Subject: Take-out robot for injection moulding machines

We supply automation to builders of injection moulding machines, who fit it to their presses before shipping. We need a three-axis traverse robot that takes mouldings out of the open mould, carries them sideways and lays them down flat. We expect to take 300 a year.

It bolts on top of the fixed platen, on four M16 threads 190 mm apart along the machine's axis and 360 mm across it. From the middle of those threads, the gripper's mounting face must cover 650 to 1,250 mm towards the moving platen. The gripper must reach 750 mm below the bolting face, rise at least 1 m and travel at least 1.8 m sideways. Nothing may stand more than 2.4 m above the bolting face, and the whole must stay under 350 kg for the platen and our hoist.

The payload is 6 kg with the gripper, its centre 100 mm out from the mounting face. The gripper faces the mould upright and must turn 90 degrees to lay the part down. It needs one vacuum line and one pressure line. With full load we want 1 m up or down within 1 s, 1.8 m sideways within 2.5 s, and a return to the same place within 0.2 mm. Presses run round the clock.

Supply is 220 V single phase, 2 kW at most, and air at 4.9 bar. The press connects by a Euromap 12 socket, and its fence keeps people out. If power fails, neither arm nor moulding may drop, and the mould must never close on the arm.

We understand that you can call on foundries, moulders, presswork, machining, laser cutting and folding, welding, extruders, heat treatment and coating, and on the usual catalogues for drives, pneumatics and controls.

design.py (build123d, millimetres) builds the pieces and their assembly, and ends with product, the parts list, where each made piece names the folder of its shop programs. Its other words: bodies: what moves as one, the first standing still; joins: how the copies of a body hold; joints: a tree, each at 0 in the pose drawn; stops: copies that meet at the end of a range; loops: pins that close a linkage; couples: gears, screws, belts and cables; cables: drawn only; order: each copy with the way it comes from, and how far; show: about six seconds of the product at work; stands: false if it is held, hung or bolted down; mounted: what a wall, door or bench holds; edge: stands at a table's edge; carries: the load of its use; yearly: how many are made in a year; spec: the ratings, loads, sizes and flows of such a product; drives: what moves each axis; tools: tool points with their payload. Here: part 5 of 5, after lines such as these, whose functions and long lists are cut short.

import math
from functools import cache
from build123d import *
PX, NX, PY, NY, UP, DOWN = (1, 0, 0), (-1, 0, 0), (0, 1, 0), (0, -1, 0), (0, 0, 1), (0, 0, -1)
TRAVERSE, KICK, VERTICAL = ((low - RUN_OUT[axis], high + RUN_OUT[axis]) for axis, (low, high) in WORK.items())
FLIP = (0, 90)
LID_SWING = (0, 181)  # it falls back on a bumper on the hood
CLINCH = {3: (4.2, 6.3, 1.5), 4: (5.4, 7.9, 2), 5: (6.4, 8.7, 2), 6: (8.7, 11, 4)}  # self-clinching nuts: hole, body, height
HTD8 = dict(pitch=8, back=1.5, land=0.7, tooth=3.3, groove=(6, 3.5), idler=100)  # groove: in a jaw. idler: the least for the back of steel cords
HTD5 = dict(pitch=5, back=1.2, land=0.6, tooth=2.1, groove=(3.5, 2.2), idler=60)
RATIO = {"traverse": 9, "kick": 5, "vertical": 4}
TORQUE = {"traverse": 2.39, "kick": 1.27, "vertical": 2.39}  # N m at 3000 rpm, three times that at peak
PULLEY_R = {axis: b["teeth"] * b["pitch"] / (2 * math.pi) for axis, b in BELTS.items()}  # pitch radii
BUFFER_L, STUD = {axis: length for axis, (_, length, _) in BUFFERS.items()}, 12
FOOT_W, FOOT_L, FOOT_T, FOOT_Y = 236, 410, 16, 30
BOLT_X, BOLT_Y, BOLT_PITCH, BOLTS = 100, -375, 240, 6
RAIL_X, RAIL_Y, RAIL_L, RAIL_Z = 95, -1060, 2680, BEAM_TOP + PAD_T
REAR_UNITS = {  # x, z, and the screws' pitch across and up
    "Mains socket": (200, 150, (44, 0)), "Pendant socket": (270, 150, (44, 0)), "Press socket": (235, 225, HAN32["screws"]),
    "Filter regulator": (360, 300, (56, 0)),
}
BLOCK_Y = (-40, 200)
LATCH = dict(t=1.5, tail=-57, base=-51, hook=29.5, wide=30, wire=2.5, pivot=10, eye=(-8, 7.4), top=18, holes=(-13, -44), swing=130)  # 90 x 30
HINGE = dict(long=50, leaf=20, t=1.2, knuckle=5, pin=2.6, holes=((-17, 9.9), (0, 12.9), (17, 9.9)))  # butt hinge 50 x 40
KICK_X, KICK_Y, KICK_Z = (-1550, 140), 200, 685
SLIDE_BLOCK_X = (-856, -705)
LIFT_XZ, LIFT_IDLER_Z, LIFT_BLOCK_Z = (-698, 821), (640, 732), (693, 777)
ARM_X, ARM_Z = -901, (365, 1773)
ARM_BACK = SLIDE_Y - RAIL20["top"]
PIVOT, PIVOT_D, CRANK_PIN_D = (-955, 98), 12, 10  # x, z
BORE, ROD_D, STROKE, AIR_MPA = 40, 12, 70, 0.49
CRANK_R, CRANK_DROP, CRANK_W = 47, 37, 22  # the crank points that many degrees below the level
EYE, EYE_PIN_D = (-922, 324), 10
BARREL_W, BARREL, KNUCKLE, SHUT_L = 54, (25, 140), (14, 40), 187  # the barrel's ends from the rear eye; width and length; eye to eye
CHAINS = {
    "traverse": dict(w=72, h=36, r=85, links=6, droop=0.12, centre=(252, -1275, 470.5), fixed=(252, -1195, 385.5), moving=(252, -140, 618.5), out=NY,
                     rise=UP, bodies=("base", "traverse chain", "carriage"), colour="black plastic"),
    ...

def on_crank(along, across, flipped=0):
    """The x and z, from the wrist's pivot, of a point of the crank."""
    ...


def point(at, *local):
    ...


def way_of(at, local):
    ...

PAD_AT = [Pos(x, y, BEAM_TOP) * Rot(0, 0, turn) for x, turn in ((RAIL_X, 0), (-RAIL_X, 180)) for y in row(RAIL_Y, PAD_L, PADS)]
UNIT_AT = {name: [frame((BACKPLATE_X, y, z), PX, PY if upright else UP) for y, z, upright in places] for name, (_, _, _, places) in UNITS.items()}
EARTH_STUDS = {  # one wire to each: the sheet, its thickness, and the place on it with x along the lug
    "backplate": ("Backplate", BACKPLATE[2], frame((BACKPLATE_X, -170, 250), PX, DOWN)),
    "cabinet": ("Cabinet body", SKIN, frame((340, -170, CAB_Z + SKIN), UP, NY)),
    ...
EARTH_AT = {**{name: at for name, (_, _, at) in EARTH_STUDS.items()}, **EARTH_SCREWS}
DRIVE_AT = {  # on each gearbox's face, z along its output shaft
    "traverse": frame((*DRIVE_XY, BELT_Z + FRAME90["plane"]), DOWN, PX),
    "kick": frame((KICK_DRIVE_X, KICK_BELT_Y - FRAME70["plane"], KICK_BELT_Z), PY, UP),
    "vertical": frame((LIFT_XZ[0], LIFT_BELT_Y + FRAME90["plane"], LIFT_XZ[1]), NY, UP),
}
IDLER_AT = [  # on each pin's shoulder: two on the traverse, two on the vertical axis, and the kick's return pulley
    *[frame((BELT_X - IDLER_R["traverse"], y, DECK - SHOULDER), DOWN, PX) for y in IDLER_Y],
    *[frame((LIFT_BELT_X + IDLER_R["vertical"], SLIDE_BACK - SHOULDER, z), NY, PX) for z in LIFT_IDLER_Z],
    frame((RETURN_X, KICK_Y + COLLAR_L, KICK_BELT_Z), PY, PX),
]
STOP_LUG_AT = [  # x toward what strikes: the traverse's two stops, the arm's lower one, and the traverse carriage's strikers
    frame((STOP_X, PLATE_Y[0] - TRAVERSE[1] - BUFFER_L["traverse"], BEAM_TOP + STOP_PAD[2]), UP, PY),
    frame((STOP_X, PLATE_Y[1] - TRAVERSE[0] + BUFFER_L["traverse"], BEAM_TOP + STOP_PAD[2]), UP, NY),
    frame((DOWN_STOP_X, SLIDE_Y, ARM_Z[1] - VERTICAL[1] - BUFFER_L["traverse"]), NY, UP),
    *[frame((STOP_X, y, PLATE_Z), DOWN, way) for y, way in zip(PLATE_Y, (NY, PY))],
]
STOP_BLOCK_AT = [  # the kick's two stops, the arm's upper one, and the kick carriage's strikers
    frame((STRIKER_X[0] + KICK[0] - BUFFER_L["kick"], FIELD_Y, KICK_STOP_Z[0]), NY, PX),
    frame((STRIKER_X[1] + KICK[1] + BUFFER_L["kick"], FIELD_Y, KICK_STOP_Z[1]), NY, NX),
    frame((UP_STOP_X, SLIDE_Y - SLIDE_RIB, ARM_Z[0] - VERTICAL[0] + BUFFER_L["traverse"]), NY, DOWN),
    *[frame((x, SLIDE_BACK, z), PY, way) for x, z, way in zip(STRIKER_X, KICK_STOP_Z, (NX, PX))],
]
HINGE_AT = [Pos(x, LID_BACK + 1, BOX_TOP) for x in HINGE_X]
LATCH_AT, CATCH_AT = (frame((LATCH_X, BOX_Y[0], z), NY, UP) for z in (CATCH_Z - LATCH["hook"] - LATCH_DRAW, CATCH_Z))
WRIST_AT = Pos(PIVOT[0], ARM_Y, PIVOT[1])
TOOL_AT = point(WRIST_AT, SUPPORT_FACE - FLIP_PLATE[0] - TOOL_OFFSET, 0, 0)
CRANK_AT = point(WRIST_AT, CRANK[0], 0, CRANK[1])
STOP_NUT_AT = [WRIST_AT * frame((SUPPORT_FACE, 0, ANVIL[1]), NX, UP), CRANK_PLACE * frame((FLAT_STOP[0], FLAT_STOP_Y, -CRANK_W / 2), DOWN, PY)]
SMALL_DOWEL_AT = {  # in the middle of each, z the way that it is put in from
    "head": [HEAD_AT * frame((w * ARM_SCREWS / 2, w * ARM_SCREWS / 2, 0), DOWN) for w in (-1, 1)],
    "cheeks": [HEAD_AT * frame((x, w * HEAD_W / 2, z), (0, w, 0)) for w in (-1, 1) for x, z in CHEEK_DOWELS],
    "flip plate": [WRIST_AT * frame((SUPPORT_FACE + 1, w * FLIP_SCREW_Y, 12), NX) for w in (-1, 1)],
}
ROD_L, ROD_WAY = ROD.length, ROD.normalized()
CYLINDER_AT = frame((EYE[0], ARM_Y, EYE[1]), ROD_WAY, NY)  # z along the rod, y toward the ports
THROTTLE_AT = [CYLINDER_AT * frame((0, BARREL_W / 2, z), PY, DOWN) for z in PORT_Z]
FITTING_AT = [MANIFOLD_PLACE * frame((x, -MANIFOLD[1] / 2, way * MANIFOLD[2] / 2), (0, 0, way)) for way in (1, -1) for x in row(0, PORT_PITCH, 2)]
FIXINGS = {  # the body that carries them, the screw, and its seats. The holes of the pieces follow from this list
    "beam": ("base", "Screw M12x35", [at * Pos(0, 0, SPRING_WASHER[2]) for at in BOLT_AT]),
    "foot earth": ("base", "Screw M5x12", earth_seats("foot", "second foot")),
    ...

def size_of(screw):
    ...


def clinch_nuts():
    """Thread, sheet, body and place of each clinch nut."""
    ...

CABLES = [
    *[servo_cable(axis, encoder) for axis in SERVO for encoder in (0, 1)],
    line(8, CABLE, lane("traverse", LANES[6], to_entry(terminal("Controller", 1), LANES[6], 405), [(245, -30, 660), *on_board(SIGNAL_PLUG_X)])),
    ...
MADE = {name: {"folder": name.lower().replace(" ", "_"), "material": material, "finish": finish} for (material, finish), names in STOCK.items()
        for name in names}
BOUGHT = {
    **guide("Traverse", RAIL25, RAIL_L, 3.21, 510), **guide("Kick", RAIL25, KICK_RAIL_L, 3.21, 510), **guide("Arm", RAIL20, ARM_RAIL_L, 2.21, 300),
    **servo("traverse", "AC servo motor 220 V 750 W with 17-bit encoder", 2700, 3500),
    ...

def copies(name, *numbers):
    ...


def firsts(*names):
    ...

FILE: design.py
def screw_copies(name):
    names = list(FIXINGS)
    _, screw, places = FIXINGS[name]
    before = sum(len(FIXINGS[other][2]) for other in names[:names.index(name)] if FIXINGS[other][1] == screw)
    return copies(screw, *range(before + 1, before + len(places) + 1))


def idler_core(*numbers):
    return [c for n in numbers for c in (f"Idler pin-{n}", f"Circlip 15-{n}", f"Bearing spacer-{n}", *copies("Bearing inner ring", 2 * n - 1, 2 * n))]


def earth_set(name):
    """The stud, washer, lug and nut of that earth point; a tapped one has only washer and lug."""
    parts = ("Earth stud", "Lock washer", "Earth lug", "Earth nut") if name in EARTH_STUDS else ("Lock washer", "Earth lug")
    return [f"{part}-{list(EARTH_AT).index(name) + 1}" for part in parts]


def small_dowels(name):
    names = [key for key, places in SMALL_DOWEL_AT.items() for _ in places]
    return [f"Small dowel-{n}" for n, key in enumerate(names, 1) if key == name]


CLINCH_NUTS = [(f"Clinch nut M{d}-{n}", *nut[1:]) for d in CLINCH for n, nut in enumerate((nut for nut in clinch_nuts() if nut[0] == d), 1)]
WHEELS = [*copies("Idler roller", 1, 2), *copies("Small idler roller", 1, 2), "Return pulley-1"]
IDLERS = ["traverse idler 1", "traverse idler 2", "vertical idler 1", "vertical idler 2", "return pulley"]
PULLEYS = {"traverse": ("Pulley 8M-1", "Washer M6-1"), "kick": ("Pulley 5M-1", "Washer M5-1"), "vertical": ("Wide pulley 5M-1", "Washer M6-2")}
CARRIER = {"traverse": "carriage", "kick": "carriage", "vertical": "slide"}
BODIES = {
    "base": ["Foot plate-1"],
    "carriage": [
        *firsts("Carriage plate", "Traverse gearbox", "Traverse motor", "Traverse belt bight", "Box wall", "Box floor", "Box back", "Hood",
                "Chain ledge", "IO board", "Valve island", "Vacuum reservoir", "Release valve", "Latch base", "Hood grommet",
                "Root bracket", "Kick beam", "Motor plate", "Kick gearbox", "Kick motor", "Tip plate", "Jack block", "Kick belt", "Tip wrap",
                "Kick tray", "Kick chain end"),
        *[c for name in ("Traverse switch", "Pressure switch", "Fixed leaf", "Kick rail", "Lock nut M6", "Tip cheek", "Thick washer")
          for c in copies(name, 1, 2)],
        *copies("Traverse block", 1, 2, 3, 4), *copies("Standoff", 1, 2, 3, 4), *copies("Stop lug", 4, 5), *copies("Stop block", 1, 2),
        *copies("Buffer", 1, 2), "Bumper-1", *copies("Dowel", 1, 2, 3, 4), *earth_set("box"), *earth_set("box to slide"),
        *idler_core(1, 2, 5), "Traverse chain end-2"],
    "slide": [
        *firsts("Slide plate", "Vertical gearbox", "Vertical motor", "Arm belt bight", "Kick switch", "Belt bar", "Kick jaw", "Chain shelf",
                "Carriage cover", "Arm chain end", "Arm chain links", "Lower limit switch", "Junction box"),
        *[c for name in ("Arm switch", "Arm block") for c in copies(name, 1, 2)], *copies("Kick block", 1, 2, 3, 4),
        *copies("Stop block", 3, 4, 5), "Stop lug-3", *copies("Large buffer", 3, 4), *idler_core(3, 4), "Kick chain end-2", *earth_set("slide")],
    "arm": [
        *firsts("Arm profile", "Arm rail", "Arm top plate", "Arm foot plate", "Arm belt", "Arm jaw", "Take up jaw", "Arm shield", "Shield stay",
                "Chain hanger", "Wrist head", "Pivot pin", "Circlip 12", "Eye pin", "Anvil pin", "Air manifold", "Lift flag"),
        *[c for name in ("Arm jaw plate", "Slot grommet", "Wrist cheek") for c in copies(name, 1, 2)], *copies("Air fitting", 1, 2, 3, 4),
        *copies("Lock nut M6", 3, 4), *small_dowels("head"), *small_dowels("cheeks"), "Arm chain end-2"],
    "lid": [*firsts("Lid", "Latch catch"), *copies("Lid leaf", 1, 2)],
    "latch": ["Latch lever-1"],
    "bail": ["Latch bail-1"],
    "flip": [*firsts("Flip support", "Flip plate", "Crank pin"), *copies("Bush", 1, 2), *copies("Lock nut M8", 1, 2), *small_dowels("flip plate")],
    "cylinder": ["Cylinder barrel-1", *copies("Flow control", 1, 2)],
    "rod": ["Cylinder rod-1"],
    **{f"{axis} pulley": [*PULLEYS[axis], f"{axis.capitalize()} gearbox output-1"] for axis in PULLEYS},
    **{f"{axis} rotor": [f"{axis.capitalize()} rotor-1", f"{axis.capitalize()} gearbox input-1"] for axis in PULLEYS},
    **{name: [WHEELS[k], *copies("Bearing outer ring", 2 * k + 1, 2 * k + 2)] for k, name in enumerate(IDLERS)},
    **{f"{name} chain": [f"{name.capitalize()} chain bend-1"] for name in CHAINS},
}
for fixing, (body, _, _) in FIXINGS.items():
    BODIES[body] += screw_copies(fixing)
for copy, _, body, _ in CLINCH_NUTS:
    BODIES[body].append(copy)


def joins(how, a, others):
    return [[a, b, how] for b in others]


BEAM_PADS = [*copies("Rail pad", *range(1, len(PAD_AT) + 1)), *copies("Anchor pad", 1, 2), *copies("Stop pad", 1, 2)]
JOINS = [
    *[j for side in copies("Pedestal side", 1, 2) for j in joins("weld", side, ["Foot plate-1", "Pedestal top-1", *copies("Pedestal web", 1, 2)])],
    *joins("weld", "Pedestal side-2", copies("Cabinet post", 1, 2, 3, 4)),
    *joins("weld", "Traverse beam-1", [*BEAM_PADS, *copies("Bulkhead", 1, 2), "Beam boss-1"]),
    *joins("weld", "Traverse tray-1", copies("Tray bracket", 1, 2, 3)),
    *joins("weld", "Cabinet body-1", firsts("Cabinet front", "Cabinet rear", "Cabinet roof")),
    *joins("weld", "Cabinet roof-1", firsts("Cabinet front", "Cabinet rear")),
    *joins("weld", "Box wall-1", firsts("Box floor", "Box back")), ["Box floor-1", "Box back-1", "weld"],
    *joins("weld", "Tip wrap-1", copies("Tip cheek", 1, 2)),
    *[[f"{sheet}-1", copy, "press"] for copy, sheet, _, _ in CLINCH_NUTS],
    *[[f"{sheet}-1", earth_set(name)[0], "press"] for name, (sheet, _, _) in EARTH_STUDS.items()],
    *joins("press", "Box floor-1", copies("Standoff", 1, 2, 3, 4)),
    *joins("snap", "Box wall-1", copies("Pressure switch", 1, 2)),
    *[j for k, wheel in enumerate(WHEELS) for j in joins("press", wheel, copies("Bearing outer ring", 2 * k + 1, 2 * k + 2))],
    *joins("press", "Flip support-1", copies("Bush", 1, 2)),
    *joins("press", "Wrist head-1", small_dowels("cheeks")), *joins("press", "Anvil pin-1", copies("Wrist cheek", 1, 2)),
    *[[f"Circlip 15-{n}", f"Idler pin-{n}", "snap"] for n in range(1, 6)], ["Circlip 12-1", "Pivot pin-1", "snap"],
]


def joint(name, kind, on, moves, at, axis, span=None, **more):
    return {"name": name, "type": kind, "on": on, "moves": moves, "at": [*at], "axis": [*axis], **({"range": [*span]} if span else {}), **more}


def spindle(name, on, at):
    return joint(name, "hinge", on, name, at.position, way_of(at, UP))


STROKES = {"traverse": ("traverse", NY, TRAVERSE), "kick": ("kick", PX, KICK), "arm": ("vertical", DOWN, VERTICAL)}  # each chain's axis
JOINTS = [
    joint("traverse", "slide", "base", "carriage", (0, sum(BLOCK_Y) / 2, RAIL_Z), NY, TRAVERSE),
    joint("kick", "slide", "carriage", "slide", (sum(SLIDE_BLOCK_X) / 2, KICK_Y, KICK_Z), PX, KICK),
    joint("vertical", "slide", "slide", "arm", (ARM_X, ARM_BACK, sum(LIFT_BLOCK_Z) / 2), DOWN, VERTICAL),
    joint("wrist", "hinge", "arm", "flip", WRIST_AT.position, NY, FLIP),
    joint("cylinder", "hinge", "arm", "cylinder", CYLINDER_AT.position, NY, (-4, 4)),
    joint("rod", "slide", "cylinder", "rod", CRANK_AT, -ROD_WAY, [round(ROD_L - length, 1) for length in (SHUT_L + STROKE, SHUT_L)],
          holds_by=firsts("Cylinder barrel", "Cylinder rod")),  # by its air
    # In use the lever opens first and slides the bail off its hook, a finger throws the bail back, and the lid is free. Shut, the bail's
    # pull holds the lever past dead centre. Each of the three ranges is given with whatever would bar it out of the way
    joint("latch", "hinge", "carriage", "latch", point(LATCH_AT, 0, 0, LATCH["pivot"]), way_of(LATCH_AT, PY), (0, LATCH["swing"]),
          after={"bail": LATCH["swing"]}, holds_by=firsts("Latch lever", "Latch base")),
    joint("bail", "hinge", "latch", "bail", point(LATCH_AT, LATCH["eye"][0], 0, LATCH["eye"][1]), way_of(LATCH_AT, NY), (0, LATCH["swing"]),
          after={"lid": 90}, holds_by=firsts("Latch bail", "Latch catch")),
    joint("lid", "hinge", "carriage", "lid", point(HINGE_AT[0], 0, 0, HINGE["knuckle"] / 2), NX, LID_SWING, after={"bail": LATCH["swing"]}),
    *[spindle(f"{axis} {part}", CARRIER[axis], DRIVE_AT[axis]) for axis in PULLEYS for part in ("pulley", "rotor")],
    *[spindle(name, "slide" if name.startswith("vertical") else "carriage", at) for name, at in zip(IDLERS, IDLER_AT)],
    *[joint(f"{name} chain", "slide", *CHAINS[name]["bodies"][:2], CHAINS[name]["centre"], way, [end / 2 for end in span], slack=True)
      for name, (_, way, span) in STROKES.items()],
]
PER_MM = math.degrees(1)  # degrees a millimetre of belt, on a radius of 1
COUPLES = [
    {"follows": "traverse pulley", "drive": "traverse", "ratio": PER_MM / PULLEY_R["traverse"], "between": ["Pulley 8M-1", "Traverse belt-1"],
     "belt": "Traverse belt bight-1"},
    {"follows": "vertical pulley", "drive": "vertical", "ratio": -PER_MM / PULLEY_R["vertical"], "between": ["Wide pulley 5M-1", "Arm belt-1"],
     "belt": "Arm belt bight-1"},
    {"follows": "kick pulley", "drive": "kick", "ratio": -PER_MM / PULLEY_R["kick"], "between": ["Pulley 5M-1", "Kick jaw-1"], "belt": "Kick belt-1"},
    {"follows": "return pulley", "drive": "kick pulley", "between": ["Return pulley-1", "Pulley 5M-1"], "belt": "Kick belt-1"},
    *[{"follows": IDLERS[k], "drive": "traverse", "ratio": -PER_MM / (HTD8["idler"] / 2), "between": [WHEELS[k], "Traverse belt-1"], "friction": True}
      for k in (0, 1)],
    *[{"follows": IDLERS[k], "drive": "vertical", "ratio": PER_MM / (HTD5["idler"] / 2), "between": [WHEELS[k], "Arm belt-1"], "friction": True}
      for k in (2, 3)],
    *[{"follows": f"{axis} rotor", "drive": f"{axis} pulley", "ratio": RATIO[axis],
       "between": [f"{axis.capitalize()} gearbox {end}-1" for end in ("input", "output")], "unit": True} for axis in PULLEYS],
    *[{"follows": f"{name} chain", "drive": axis, "ratio": 0.5, "cable": True} for name, (axis, _, _) in STROKES.items()],
]


def belt_drive(axis, **more):
    """Force and speed from the motor's torque at 3000 rpm, the gearbox and the pulley, at 90% efficiency."""
    radius = PULLEY_R[axis]
    force = round(TORQUE[axis] * RATIO[axis] * 0.9 * 1000 / radius)
    return {"joint": axis, "by": firsts(f"{axis.capitalize()} motor", f"{axis.capitalize()} rotor"), "rated": force, "peak": 3 * force,
            "speed": round(50 / RATIO[axis] * 2 * math.pi * radius), **more}


def wrist_torque(area, flipped):
    """The air's torque at that angle of the wrist, in N m."""
    pin = Vector(on_crank(CRANK_R, 0, flipped))
    lever = pin.cross((Vector(EYE) - PIVOT - pin).normalized()).length
    return round(AIR_MPA * area * lever / 1000, 1)


PISTON, ANNULUS = (math.pi * (BORE ** 2 - d ** 2) / 4 for d in (0, ROD_D))
DRIVES = [
    belt_drive("traverse"), belt_drive("kick"), belt_drive("vertical", brake=True),
    # Least when it pulls the tool flat, most when it pushes midway. Upright it holds 22.8 N m; lifting 6 kg at 100 mm off the face takes 19.2
    {"joint": "wrist", "by": firsts("Cylinder barrel", "Cylinder rod"), "speed": 200, "rated": wrist_torque(ANNULUS, FLIP[1]),
     "peak": wrist_torque(PISTON, CRANK_DROP)},
]


def put(what, way, travel, **more):
    return [{"put": what if isinstance(what, list) else [what], "from": [*way], "travel": travel, **more}]


def led(what, *moves):
    return [{"put": what if isinstance(what, list) else [what], "path": [[*move] for move in moves]}]


def laid(what, how):
    return [{"put": [what], "in_place": how}]


def group(name, first, *steps):
    return [{"group": name, "steps": [{"put": first if isinstance(first, list) else [first]}, *[step for some in steps for step in some]]}]


def screw_in(*names):
    """One step for each way that those screws point."""
    steps = []
    for name in names:
        _, screw, places = FIXINGS[name]
        ways = {}
        for copy, seat in zip(screw_copies(name), places):
            ways.setdefault(way_of(seat, UP), []).append(copy)
        steps += [step for way, some in ways.items() for step in put(some, way, size_of(screw)[1] + 10)]
    return steps


def fit_drive(axis):
    """The gearbox on its plate, then the pulley and the motor."""
    name, out = axis.capitalize(), Vector(way_of(DRIVE_AT[axis], UP))
    return [
        *put(firsts(f"{name} gearbox", f"{name} gearbox output", f"{name} gearbox input"), -out, 50), *screw_in(f"{axis} gearbox"),
        *put(PULLEYS[axis][0], out, 50), *put(PULLEYS[axis][1], out, 30), *screw_in(f"{axis} pulley"),
        *put(firsts(f"{name} motor", f"{name} rotor"), -out, 50), *screw_in(f"{axis} motor"),
    ]


def build_idler(k):
    out = Vector(way_of(IDLER_AT[k], UP))
    bearing = lambda n: [f"Bearing inner ring-{n}", f"Bearing outer ring-{n}"]
    return group(IDLERS[k], WHEELS[k], put(bearing(2 * k + 1), -out, 15), put(f"Bearing spacer-{k + 1}", out, 30), put(bearing(2 * k + 2), out, 15))


def fit_idler(k):
    out = way_of(IDLER_AT[k], UP)
    return [*put(f"@{IDLERS[k]}", out, 45), *put(f"Circlip 15-{k + 1}", out, 10)]


def fit_stops(piece, numbers, way, fixing, *buffers):
    """Stops or strikers with their screws, and the buffers that go on them."""
    places = STOP_LUG_AT if piece == "Stop lug" else STOP_BLOCK_AT
    studs = [step for n, copy in zip(numbers, buffers) for step in put(copy, way_of(places[n - 1], PX), STUD + 3)]
    return [*put(copies(piece, *numbers), way, 50), *screw_in(fixing), *studs]


def with_inserts(sheet):
    """A sheet with its clinch nuts and its earth studs pressed in, as a group of that name."""
    steps = [step for copy, name, _, at in CLINCH_NUTS if name == sheet for step in put(copy, way_of(at, UP), 6)]
    studs = [step for name, (on, _, at) in EARTH_STUDS.items() if on == sheet for step in put(earth_set(name)[0], way_of(at, DOWN), 14)]
    return group(sheet, f"{sheet}-1", steps, studs)


def fit_sheet(sheet, way, travel):
    return [*with_inserts(sheet), *put(f"@{sheet}", way, travel)]


def fit_earth(*names):
    return [step for name in names for copy in earth_set(name) if "stud" not in copy for step in put(copy, way_of(EARTH_AT[name], UP), 12)]


ORDER = [
    {"put": ["Foot plate-1"]},
    *put(copies("Pedestal side", 1, 2), UP, 20), *put(copies("Pedestal web", 1, 2), UP, 360), *put("Pedestal top-1", UP, 20),
    *put(copies("Cabinet post", 1, 2, 3, 4), PX, 20),
    *group("beam", "Traverse beam-1", *[put(pad, UP, 20) for pad in BEAM_PADS], put("Bulkhead-1", NY, 10), put("Bulkhead-2", PY, 10),
           put("Beam boss-1", NX, 10)),
    *put("@beam", UP, 30),
    *put(copies("Nut bar", 1, 2), PY, 1400), *put(copies("Spring washer", *range(1, 2 * BOLTS + 1)), DOWN, 8),
    *led(screw_copies("beam")[:BOLTS], (0, 0, -40), (-60, 0, 0)), *led(screw_copies("beam")[BOLTS:], (0, 0, -40), (0, 30, 0), (150, 0, 0)),
    *put(copies("Traverse rail", 1, 2), UP, 30), *screw_in("traverse rails"), *put(copies("Traverse block", 2, 4), PY, 130),
    *put(copies("Traverse block", 1, 3), NY, 2420),
    *put("Belt anchor-1", UP, 30), *screw_in("anchor"),
    *put("Free end cap-1", NY, 70), *put("Root end cap-1", PY, 70), *screw_in("caps"),
    *put(firsts("Home flag", "Zone flag"), PX, 20), *screw_in("flags", "zone flag"),
    *with_inserts("Traverse tray"), *group("tray", "@Traverse tray", put(copies("Tray bracket", 1, 2, 3), DOWN, 120)),
    *put("@tray", PX, 30), *screw_in("tray"),
    *with_inserts("Cabinet body"),
    *group("cabinet", "@Cabinet body", fit_sheet("Cabinet front", NY, 40), fit_sheet("Cabinet rear", PY, 40), put("Cabinet roof-1", UP, 20),
           put("Grommet-1", DOWN, 10), led("Fan-1", (0, 60, 0), (220, 0, 0)), put("Fan filter-1", NY, 20), put("Cable entry-1", NY, 20),
           put(firsts(*REAR_UNITS), PY, 30), screw_in("fan", "entry", "sockets"), put(copies("Fan nut", 1, 2, 3, 4), PY, 15)),
    *put("@cabinet", PX, 30), *put(copies("Spacer", 1, 2, 3, 4), PX, 20), *fit_sheet("Backplate", PX, 320), *screw_in("cabinet"),
    *put([f"{name}-{n}" for name, places in UNIT_AT.items() for n in range(1, len(places) + 1)], PX, 30), *screw_in("units"),
    *fit_earth("backplate", "cabinet", "foot", "second foot"), *screw_in("foot earth"),
    *with_inserts("Cabinet door"), *group("door", "@Cabinet door", fit_earth("door")), *put("@door", PX, 30), *screw_in("door"),
    *build_idler(0), *build_idler(1),
    # The traverse belt is laid round its three wheels on the bench, and gets its jaws last. A new one is taped to the old one and drawn through
    *group("traverse carriage", "Carriage plate-1", fit_drive("traverse"), put(copies("Idler pin", 1, 2), DOWN, 20), screw_in("traverse idlers"),
           fit_idler(0), fit_idler(1), fit_stops("Stop lug", (4, 5), DOWN, "traverse strikers"), laid("Traverse belt bight-1", "threaded")),
    *put("@traverse carriage", UP, 70), *screw_in("traverse blocks"), *laid("Traverse belt-1", "threaded"),
    *led(firsts("Traverse jaw", "Root jaw"), (6, 0, 0), (0, 0, 60)), *screw_in("root jaw"),
    *put(copies("Traverse jaw plate", 1, 2), UP, 60), *screw_in("traverse jaws", "traverse jacks", "jack lock"),
    *fit_stops("Stop lug", (1, 2), UP, "traverse stops", *copies("Large buffer", 1, 2)),
    *build_idler(4), *build_idler(2), *build_idler(3),
    *group("kick carriage", "Slide plate-1", fit_drive("vertical"), put(copies("Idler pin", 3, 4), NY, 20), screw_in("vertical idlers"),
           put(copies("Arm block", 1, 2), NY, 20), screw_in("arm blocks"), fit_stops("Stop block", (4, 5), PY, "kick strikers"),
           put("Kick switch-1", NY, 45), put(["Lower limit switch-1", *copies("Arm switch", 1, 2)], PY, 30), put("Belt bar-1", PY, 20),
           screw_in("belt bar"), put("Junction box-1", PY, 20), screw_in("junction"), fit_earth("slide"), screw_in("slide earth")),
    *group("kick", "Kick beam-1", put(copies("Kick rail", 1, 2), NY, 30), screw_in("kick rails"), put(copies("Kick block", 1, 3), NX, 650),
           put(copies("Kick block", 2, 4), PX, 600),
           put(copies("Dowel", 1, 2), NY, 15), put("Root bracket-1", NY, 20), screw_in("root wall"),
           group("kick drive", "Motor plate-1", fit_drive("kick")), put("@kick drive", NY, 70), screw_in("motor plate"),
           group("kick return", "Tip plate-1", put("Idler pin-5", PY, 20), screw_in("return pulley"), fit_idler(4)), put("@kick return", NY, 70),
           put(copies("Thick washer", 1, 2), NY, 10), screw_in("tip plate"),
           put("Jack block-1", NY, 20), screw_in("jack block"), put(copies("Lock nut M6", 1, 2), PX, 10), screw_in("kick jacks"),
           screw_in("dogs"), laid("Kick belt-1", "threaded"), fit_sheet("Kick tray", PY, 20), screw_in("kick tray")),
    *put(copies("Dowel", 3, 4), UP, 15), *put("@kick", UP, 30), *screw_in("root foot"),
    *put("@kick carriage", NY, 300), *screw_in("kick blocks"), *fit_idler(2), *fit_idler(3), *put("Kick jaw-1", PY, 60), *screw_in("kick jaw"),
    *fit_stops("Stop block", (1, 2), NY, "kick stops", *copies("Buffer", 1, 2)),
    *group("tip cover", "Tip wrap-1", put("Tip cheek-1", NY, 20), put("Tip cheek-2", PY, 20)), *put("@tip cover", NX, 130),
    *screw_in("tip cover top"),
    *put("Chain shelf-1", PY, 20), *screw_in("shelf"),
    *fit_stops("Stop block", (3,), NY, "upper stop", "Large buffer-3"), *fit_stops("Stop lug", (3,), NY, "lower stop", "Large buffer-4"),
    *group("arm", "Arm profile-1", put("Arm rail-1", PY, 20), screw_in("arm rail"), fit_sheet("Chain hanger", NX, 20), screw_in("hanger"),
           put(copies("Slot grommet", 1, 2), NX, 10)),
    *put("@arm", UP, 500), *put("Arm top plate-1", UP, 20), *put("Arm foot plate-1", DOWN, 20), *screw_in("arm top", "arm foot", "arm dog"),
    *group("arm belt", "Arm belt-1", put(firsts("Arm jaw", "Take up jaw"), NX, 20), put(copies("Arm jaw plate", 1, 2), PX, 20), screw_in("arm jaws")),
    *put("@arm belt", NY, 130), *put(copies("Lock nut M6", 3, 4), PX, 20), *screw_in("lower jaw", "arm jacks"), *laid("Arm belt bight-1", "threaded"),
    *put("Shield stay-1", NY, 20), *screw_in("stay"),
    *put(small_dowels("head"), DOWN, 12), *put("Wrist head-1", DOWN, 20), *screw_in("wrist head"),
    *group("flip", "Flip support-1", put("Bush-1", NY, 20), put("Bush-2", PY, 20), put(small_dowels("flip plate"), NX, 12),
           put("Flip plate-1", NX, 20), screw_in("flip plate"), put(firsts("Cylinder barrel", "Cylinder rod"), PX, 80), put("Crank pin-1", NY, 60),
           screw_in("crank pin", "upright stop", "flat stop"),
           *[put(f"Lock nut M8-{n}", way_of(at, UP), 15) for n, at in enumerate(STOP_NUT_AT, 1)],
           put(copies("Flow control", 1, 2), way_of(THROTTLE_AT[0], UP), 15)),
    # Dowels and pins set the cheeks before their screws are tightened
    *put("@flip", DOWN, 50), *put("Eye pin-1", NY, 60), *put(small_dowels("cheeks")[:2], NY, 12), *put(small_dowels("cheeks")[2:], PY, 12),
    *put("Wrist cheek-1", NY, 20), *put("Wrist cheek-2", PY, 20), *put("Pivot pin-1", NY, 85), *put("Anvil pin-1", NY, 80), *screw_in("cheeks"),
    *put("Circlip 12-1", PY, 10), *put("Lift flag-1", PY, 20), *screw_in("lift flag"),
    *put("Air manifold-1", NY, 20), *screw_in("manifold"), *put(copies("Air fitting", 1, 2), UP, 10), *put(copies("Air fitting", 3, 4), DOWN, 10),
    *put("Carriage cover-1", NY, 100), *screw_in("carriage cover"), *put("Arm shield-1", NY, 30), *screw_in("shield top", "shield foot"),
    *with_inserts("Box floor"),
    *group("box", "@Box floor", put(copies("Standoff", 1, 2, 3, 4), DOWN, 15), fit_sheet("Box wall", NY, 300), fit_sheet("Box back", PY, 60),
           fit_earth("box", "box to slide"), put("IO board-1", UP, 20), screw_in("board"), fit_sheet("Chain ledge", NY, 20), screw_in("ledge"),
           put(copies("Pressure switch", 1, 2), NY, 45)),
    *put("@box", NY, 320), *screw_in("box"), *put(copies("Traverse switch", 1, 2), UP, 60),
    *led("Valve island-1", (0, 0, 60), (30, 0, 0), (0, 0, 280)), *screw_in("valves"),
    *group("vacuum", "Vacuum reservoir-1", put("Release valve-1", UP, 12)), *put("@vacuum", UP, 320), *screw_in("reservoir"),
    *fit_sheet("Hood", PY, 100), *screw_in("hood"), *put("Hood grommet-1", PY, 10), *put("Bumper-1", UP, 15),
    *fit_sheet("Lid", NY, 260), *[step for n in (1, 2) for step in put([f"Fixed leaf-{n}", f"Lid leaf-{n}"], UP, 10)],
    *screw_in("fixed leaves", "lid leaves"), *put("Latch catch-1", NY, 20), *screw_in("catch"),
    *led(firsts("Latch base", "Latch lever", "Latch bail"), (0, 0, 4.5), (0, -30, 0)),
    *put(screw_copies("latch"), NY, 16, aside={"Latch lever-1": [0, -40, 0]}),
    *put(copies("Traverse chain end", 1, 2), UP, 40), *screw_in("traverse chain foot", "traverse chain head"),
    *laid("Traverse chain bend-1", "opened"),
    *put(copies("Kick chain end", 1, 2), UP, 40), *screw_in("kick chain foot", "kick chain head"), *laid("Kick chain bend-1", "opened"),
    *put("Arm chain end-1", NY, 20), *put("Arm chain end-2", PY, 20), *screw_in("arm chain foot", "arm chain head"),
    *laid("Arm chain links-1", "opened"), *laid("Arm chain bend-1", "opened"),
]

product = {
    "name": "Servo traverse robot for injection moulding machines",
    "yearly": 300,
    "pieces": {**MADE, **BOUGHT},
    "bodies": BODIES,
    "joins": JOINS,
    "joints": JOINTS,
    "stops": [
        {"joint": "traverse", "at": TRAVERSE[1], "between": ["Stop lug-4", "Large buffer-1"]},
        {"joint": "traverse", "at": TRAVERSE[0], "between": ["Stop lug-5", "Large buffer-2"]},
        {"joint": "kick", "at": KICK[0], "between": ["Stop block-4", "Buffer-1"]},
        {"joint": "kick", "at": KICK[1], "between": ["Stop block-5", "Buffer-2"]},
        {"joint": "lid", "at": LID_SWING[0], "between": ["Lid-1", "Box wall-1"]},
        {"joint": "lid", "at": LID_SWING[1], "between": ["Lid-1", "Bumper-1"]},
        {"joint": "vertical", "at": VERTICAL[0], "between": ["Arm foot plate-1", "Large buffer-3"]},
        {"joint": "vertical", "at": VERTICAL[1], "between": ["Arm top plate-1", "Large buffer-4"]},
        {"joint": "wrist", "at": FLIP[0], "between": [*screw_copies("upright stop"), "Anvil pin-1"]},
        {"joint": "wrist", "at": FLIP[1], "between": [*screw_copies("flat stop"), "Anvil pin-1"]},
    ],
    "loops": [{"between": ["rod", "flip"], "at": [*CRANK_AT], "axis": [*NY]}],
    "couples": COUPLES,
    "drives": DRIVES,
    "tools": [{"on": "Flip plate-1", "at": [*TOOL_AT], "payload_kg": 6}],
    "carries": [{"on": ["Flip plate-1"], "newtons": 150}],  # 6 kg, lifted at 15 m/s2
    "cables": CABLES,
    "order": ORDER,
    "show": [  # into the open mould, grip and strip the moulding, out, along the beam, flip it flat and lay it down
        {"move": {"kick": -250}, "seconds": 0.4},
        {"move": {"vertical": 850}, "seconds": 0.7},
        {"move": {"kick": -350}, "seconds": 0.5},
        {"move": {"kick": -200}, "seconds": 0.6},
        {"move": {"vertical": -240}, "seconds": 0.8},
        {"move": {"traverse": 1800, "kick": 300, "wrist": 90}, "seconds": 2},
        {"move": {"vertical": 700}, "seconds": 0.7},
        {"move": {"vertical": -240}, "seconds": 0.7},
        {"move": {"traverse": 0, "kick": 0, "wrist": 0}, "seconds": 2},
        {"move": {"vertical": 0}, "seconds": 0.3},
    ],
    "stands": False,
    "mounted": ["Foot plate-1"],
    "edge": [-1, 0, FOOT_W / 2],
    "spec": {
        "grams": 270000,
        "volts": 220, "watts": 2000,
        "loads": [{"on": "Flip plate-1", "newtons": 150, "way": [*DOWN], "at": [*TOOL_AT]}],
        "flows": [{"of": "air", "bar": 4.9, "in": [*point(FITTING_AT[k], 0, 0, 10)], "out": [*point(FITTING_AT[k + 2], 0, 0, 10)], "bore": 2.5}
                  for k in (0, 1)],
    },
}
